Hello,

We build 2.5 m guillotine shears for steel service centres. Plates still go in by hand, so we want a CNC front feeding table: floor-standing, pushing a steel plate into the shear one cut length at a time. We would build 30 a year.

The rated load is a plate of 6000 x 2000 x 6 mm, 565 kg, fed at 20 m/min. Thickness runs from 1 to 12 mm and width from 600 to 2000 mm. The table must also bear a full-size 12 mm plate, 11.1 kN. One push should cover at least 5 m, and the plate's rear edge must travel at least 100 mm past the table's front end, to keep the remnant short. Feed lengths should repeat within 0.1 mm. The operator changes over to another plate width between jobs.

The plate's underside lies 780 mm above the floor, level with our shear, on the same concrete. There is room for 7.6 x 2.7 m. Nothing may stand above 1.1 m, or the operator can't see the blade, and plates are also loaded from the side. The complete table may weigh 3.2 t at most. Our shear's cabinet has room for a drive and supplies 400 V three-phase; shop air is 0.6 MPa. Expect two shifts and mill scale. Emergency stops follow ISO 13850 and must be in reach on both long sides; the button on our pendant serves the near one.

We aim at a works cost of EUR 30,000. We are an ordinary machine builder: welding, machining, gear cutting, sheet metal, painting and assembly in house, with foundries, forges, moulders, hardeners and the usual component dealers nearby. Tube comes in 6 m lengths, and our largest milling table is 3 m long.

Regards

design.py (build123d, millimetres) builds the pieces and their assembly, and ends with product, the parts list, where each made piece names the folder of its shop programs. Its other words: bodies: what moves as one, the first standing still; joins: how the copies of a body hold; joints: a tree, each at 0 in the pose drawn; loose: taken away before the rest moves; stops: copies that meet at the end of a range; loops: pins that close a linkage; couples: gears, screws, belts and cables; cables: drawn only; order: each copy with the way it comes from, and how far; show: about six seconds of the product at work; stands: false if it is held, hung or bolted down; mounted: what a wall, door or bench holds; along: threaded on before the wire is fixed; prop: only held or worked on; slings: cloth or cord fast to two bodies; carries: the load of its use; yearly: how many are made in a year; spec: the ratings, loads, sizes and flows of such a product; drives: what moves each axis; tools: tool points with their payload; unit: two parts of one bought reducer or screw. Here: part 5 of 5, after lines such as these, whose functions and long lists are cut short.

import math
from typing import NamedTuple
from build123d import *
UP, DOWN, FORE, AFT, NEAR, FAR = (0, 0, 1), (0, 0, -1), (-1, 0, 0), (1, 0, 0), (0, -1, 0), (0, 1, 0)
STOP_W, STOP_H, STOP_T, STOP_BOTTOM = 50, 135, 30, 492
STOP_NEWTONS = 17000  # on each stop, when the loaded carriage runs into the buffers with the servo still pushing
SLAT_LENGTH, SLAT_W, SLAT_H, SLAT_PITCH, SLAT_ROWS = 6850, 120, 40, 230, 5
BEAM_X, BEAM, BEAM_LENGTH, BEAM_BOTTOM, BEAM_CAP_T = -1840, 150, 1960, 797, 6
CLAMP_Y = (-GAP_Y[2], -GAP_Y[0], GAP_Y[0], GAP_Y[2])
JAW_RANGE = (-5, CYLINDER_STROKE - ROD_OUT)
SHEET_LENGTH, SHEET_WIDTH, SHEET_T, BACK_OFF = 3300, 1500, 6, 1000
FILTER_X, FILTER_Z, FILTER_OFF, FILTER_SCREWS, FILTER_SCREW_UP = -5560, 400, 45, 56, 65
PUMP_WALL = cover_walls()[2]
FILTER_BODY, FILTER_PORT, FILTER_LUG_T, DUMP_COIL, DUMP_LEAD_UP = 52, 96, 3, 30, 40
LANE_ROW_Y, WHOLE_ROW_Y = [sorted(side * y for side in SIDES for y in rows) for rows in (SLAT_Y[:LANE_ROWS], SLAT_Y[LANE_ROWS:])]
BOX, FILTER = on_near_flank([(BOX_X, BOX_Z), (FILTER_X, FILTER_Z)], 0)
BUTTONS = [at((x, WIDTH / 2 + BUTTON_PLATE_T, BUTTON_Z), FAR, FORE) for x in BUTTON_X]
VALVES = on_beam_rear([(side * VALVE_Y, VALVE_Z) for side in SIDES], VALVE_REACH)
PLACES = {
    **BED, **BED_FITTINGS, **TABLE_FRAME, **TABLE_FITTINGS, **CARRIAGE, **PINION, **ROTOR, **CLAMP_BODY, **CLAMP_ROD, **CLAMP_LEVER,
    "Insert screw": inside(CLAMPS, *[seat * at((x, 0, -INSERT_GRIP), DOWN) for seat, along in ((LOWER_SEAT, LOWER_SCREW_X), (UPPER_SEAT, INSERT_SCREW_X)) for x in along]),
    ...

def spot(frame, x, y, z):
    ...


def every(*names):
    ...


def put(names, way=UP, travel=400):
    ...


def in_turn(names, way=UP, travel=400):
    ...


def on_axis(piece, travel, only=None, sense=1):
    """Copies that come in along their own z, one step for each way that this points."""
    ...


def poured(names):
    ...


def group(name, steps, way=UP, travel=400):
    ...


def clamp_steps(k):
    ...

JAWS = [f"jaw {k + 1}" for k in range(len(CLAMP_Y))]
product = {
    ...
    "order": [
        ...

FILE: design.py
        *on_axis("Small gland", 60, every("Small gland")[-len(BUTTONS):]),
        put(every("Stop button lid", "Stop button head"), FAR, 120),
        put(every("Servo stator", "Servo rotor", "Servo encoder"), UP, 200),
        put(every("Motor screw"), UP, 200),
        put(["Collar screw-1"], AFT, 120),
        *[step for k in range(len(WHOLE_ROW_Y)) for step in group(f"slat {k + 1}", [put([f"Slat-{k + 1}"]), put([f"Slat nose-{k + 1}"], FORE, 60)], UP, 200)],
        put(every("Inner slat", "Slat tail"), UP, 200),
        *on_axis("Slat plug", 60),
        put(every("Slat screw"), UP, 120),
        put(every("Wear strip", "Short strip", "Squaring pin"), UP, 120),
        put(every("Strip screw", "Squaring screw"), UP, 200),
        *on_axis("Power plug", 60),
        *on_axis("Encoder plug", 60),
        *group("beam", [
            put(["Beam-1"]),
            *on_axis("Beam cap", 30),
            put(every("Grommet")[2:], AFT, 30),
            put(every("Valve bracket", "Cover rest", "Sensor hub"), AFT, 60),
            put(every("Bracket screw")[2:] + every("Hub screw"), AFT, 120),
            *[step for k in range(len(VALVES)) for step in group(f"valve {k + 1}", [
                put([f"Valve body-{k + 1}", *every("Valve coil")[2 * k:2 * k + 2]]),
                put([f"Supply elbow-{k + 1}", *every("Silencer")[2 * k:2 * k + 2]], DOWN, 60),
                put(every("Air branch")[2 * k:2 * k + 2], UP, 60),
            ], AFT, 120)],
            put(every("Valve screw"), AFT, 60),
            put(every("Air tee", "Standoff"), UP, 60),
        ], UP, 300),
        put(every("Beam screw"), UP, 250),
        poured(["Track bedding-1"]),
        *in_turn(every("Middle track", "Clamp track"), FORE, 60),
        put(every("Track screw"), FORE, 120),
        *in_turn(every("Slot bar")[::-1], NEAR, 2 * BEAM_LENGTH),
        put(every("Track stop"), FORE, 60),
        *[step for k in range(len(CLAMP_Y)) for step in clamp_steps(k)],
        put(every("Clamp screw"), FORE, 120),
        *group("cover", [
            put(["Cover-1"]),
            put(every("Oil pump", "Oil tank"), PUMP_WALL.out, 120),
            *on_axis("Pump screw", 120),
            *on_axis("Pump nut", 60),
        ], UP, 300),
        put(every("Cover screw"), UP, 60),
        put(["Supply plug-1"], DOWN, 60),
        put(["Steel plate-1"], FORE, 5000),
    ],
    "show": [
        {"move": dict.fromkeys(JAWS, JAW_RANGE[1]), "seconds": 0.4},
        {"move": {"feed": BACK_OFF, "plate": BACK_OFF}, "seconds": 0.9},
        {"move": {"feed": 0, "plate": 0}, "seconds": 1},
        {"move": dict.fromkeys(JAWS, 0), "seconds": 0.4},
        {"move": {"feed": -1250}, "seconds": 1.1},
        {"move": {"feed": -1650}, "seconds": 0.6},
        {"move": {"feed": -2050}, "seconds": 0.6},
        {"move": {"feed": 0}, "seconds": 1.4},
    ],
    "stands": False,
    "mounted": every("Floor pad", "Anchor stud", "Anchored base", "Foot anchor"),  # held by the floor that the shear is anchored to
    "carries": [{"on": every("Wear strip", "Short strip"), "newtons": 11100}],  # a 6000 x 2000 x 12 plate
    "spec": {
        "size": [SLAT_LENGTH + STOP_T, None, None],
        "loads": [{"on": "Buffer-1", "newtons": STOP_NEWTONS, "way": AFT}],
        "volts": 400,
        "watts": 2900,
        "flows": [{"of": "air", "bar": 6, "in": list(spot(FILTER, 3 - FILTER_PORT, 0, FILTER_OFF)), "out": list(spot(PLACES["Supply elbow"][0], 0, 0, -3)), "bore": 4}],  # up to the near valve
        "grams": 2500000,
    },
}
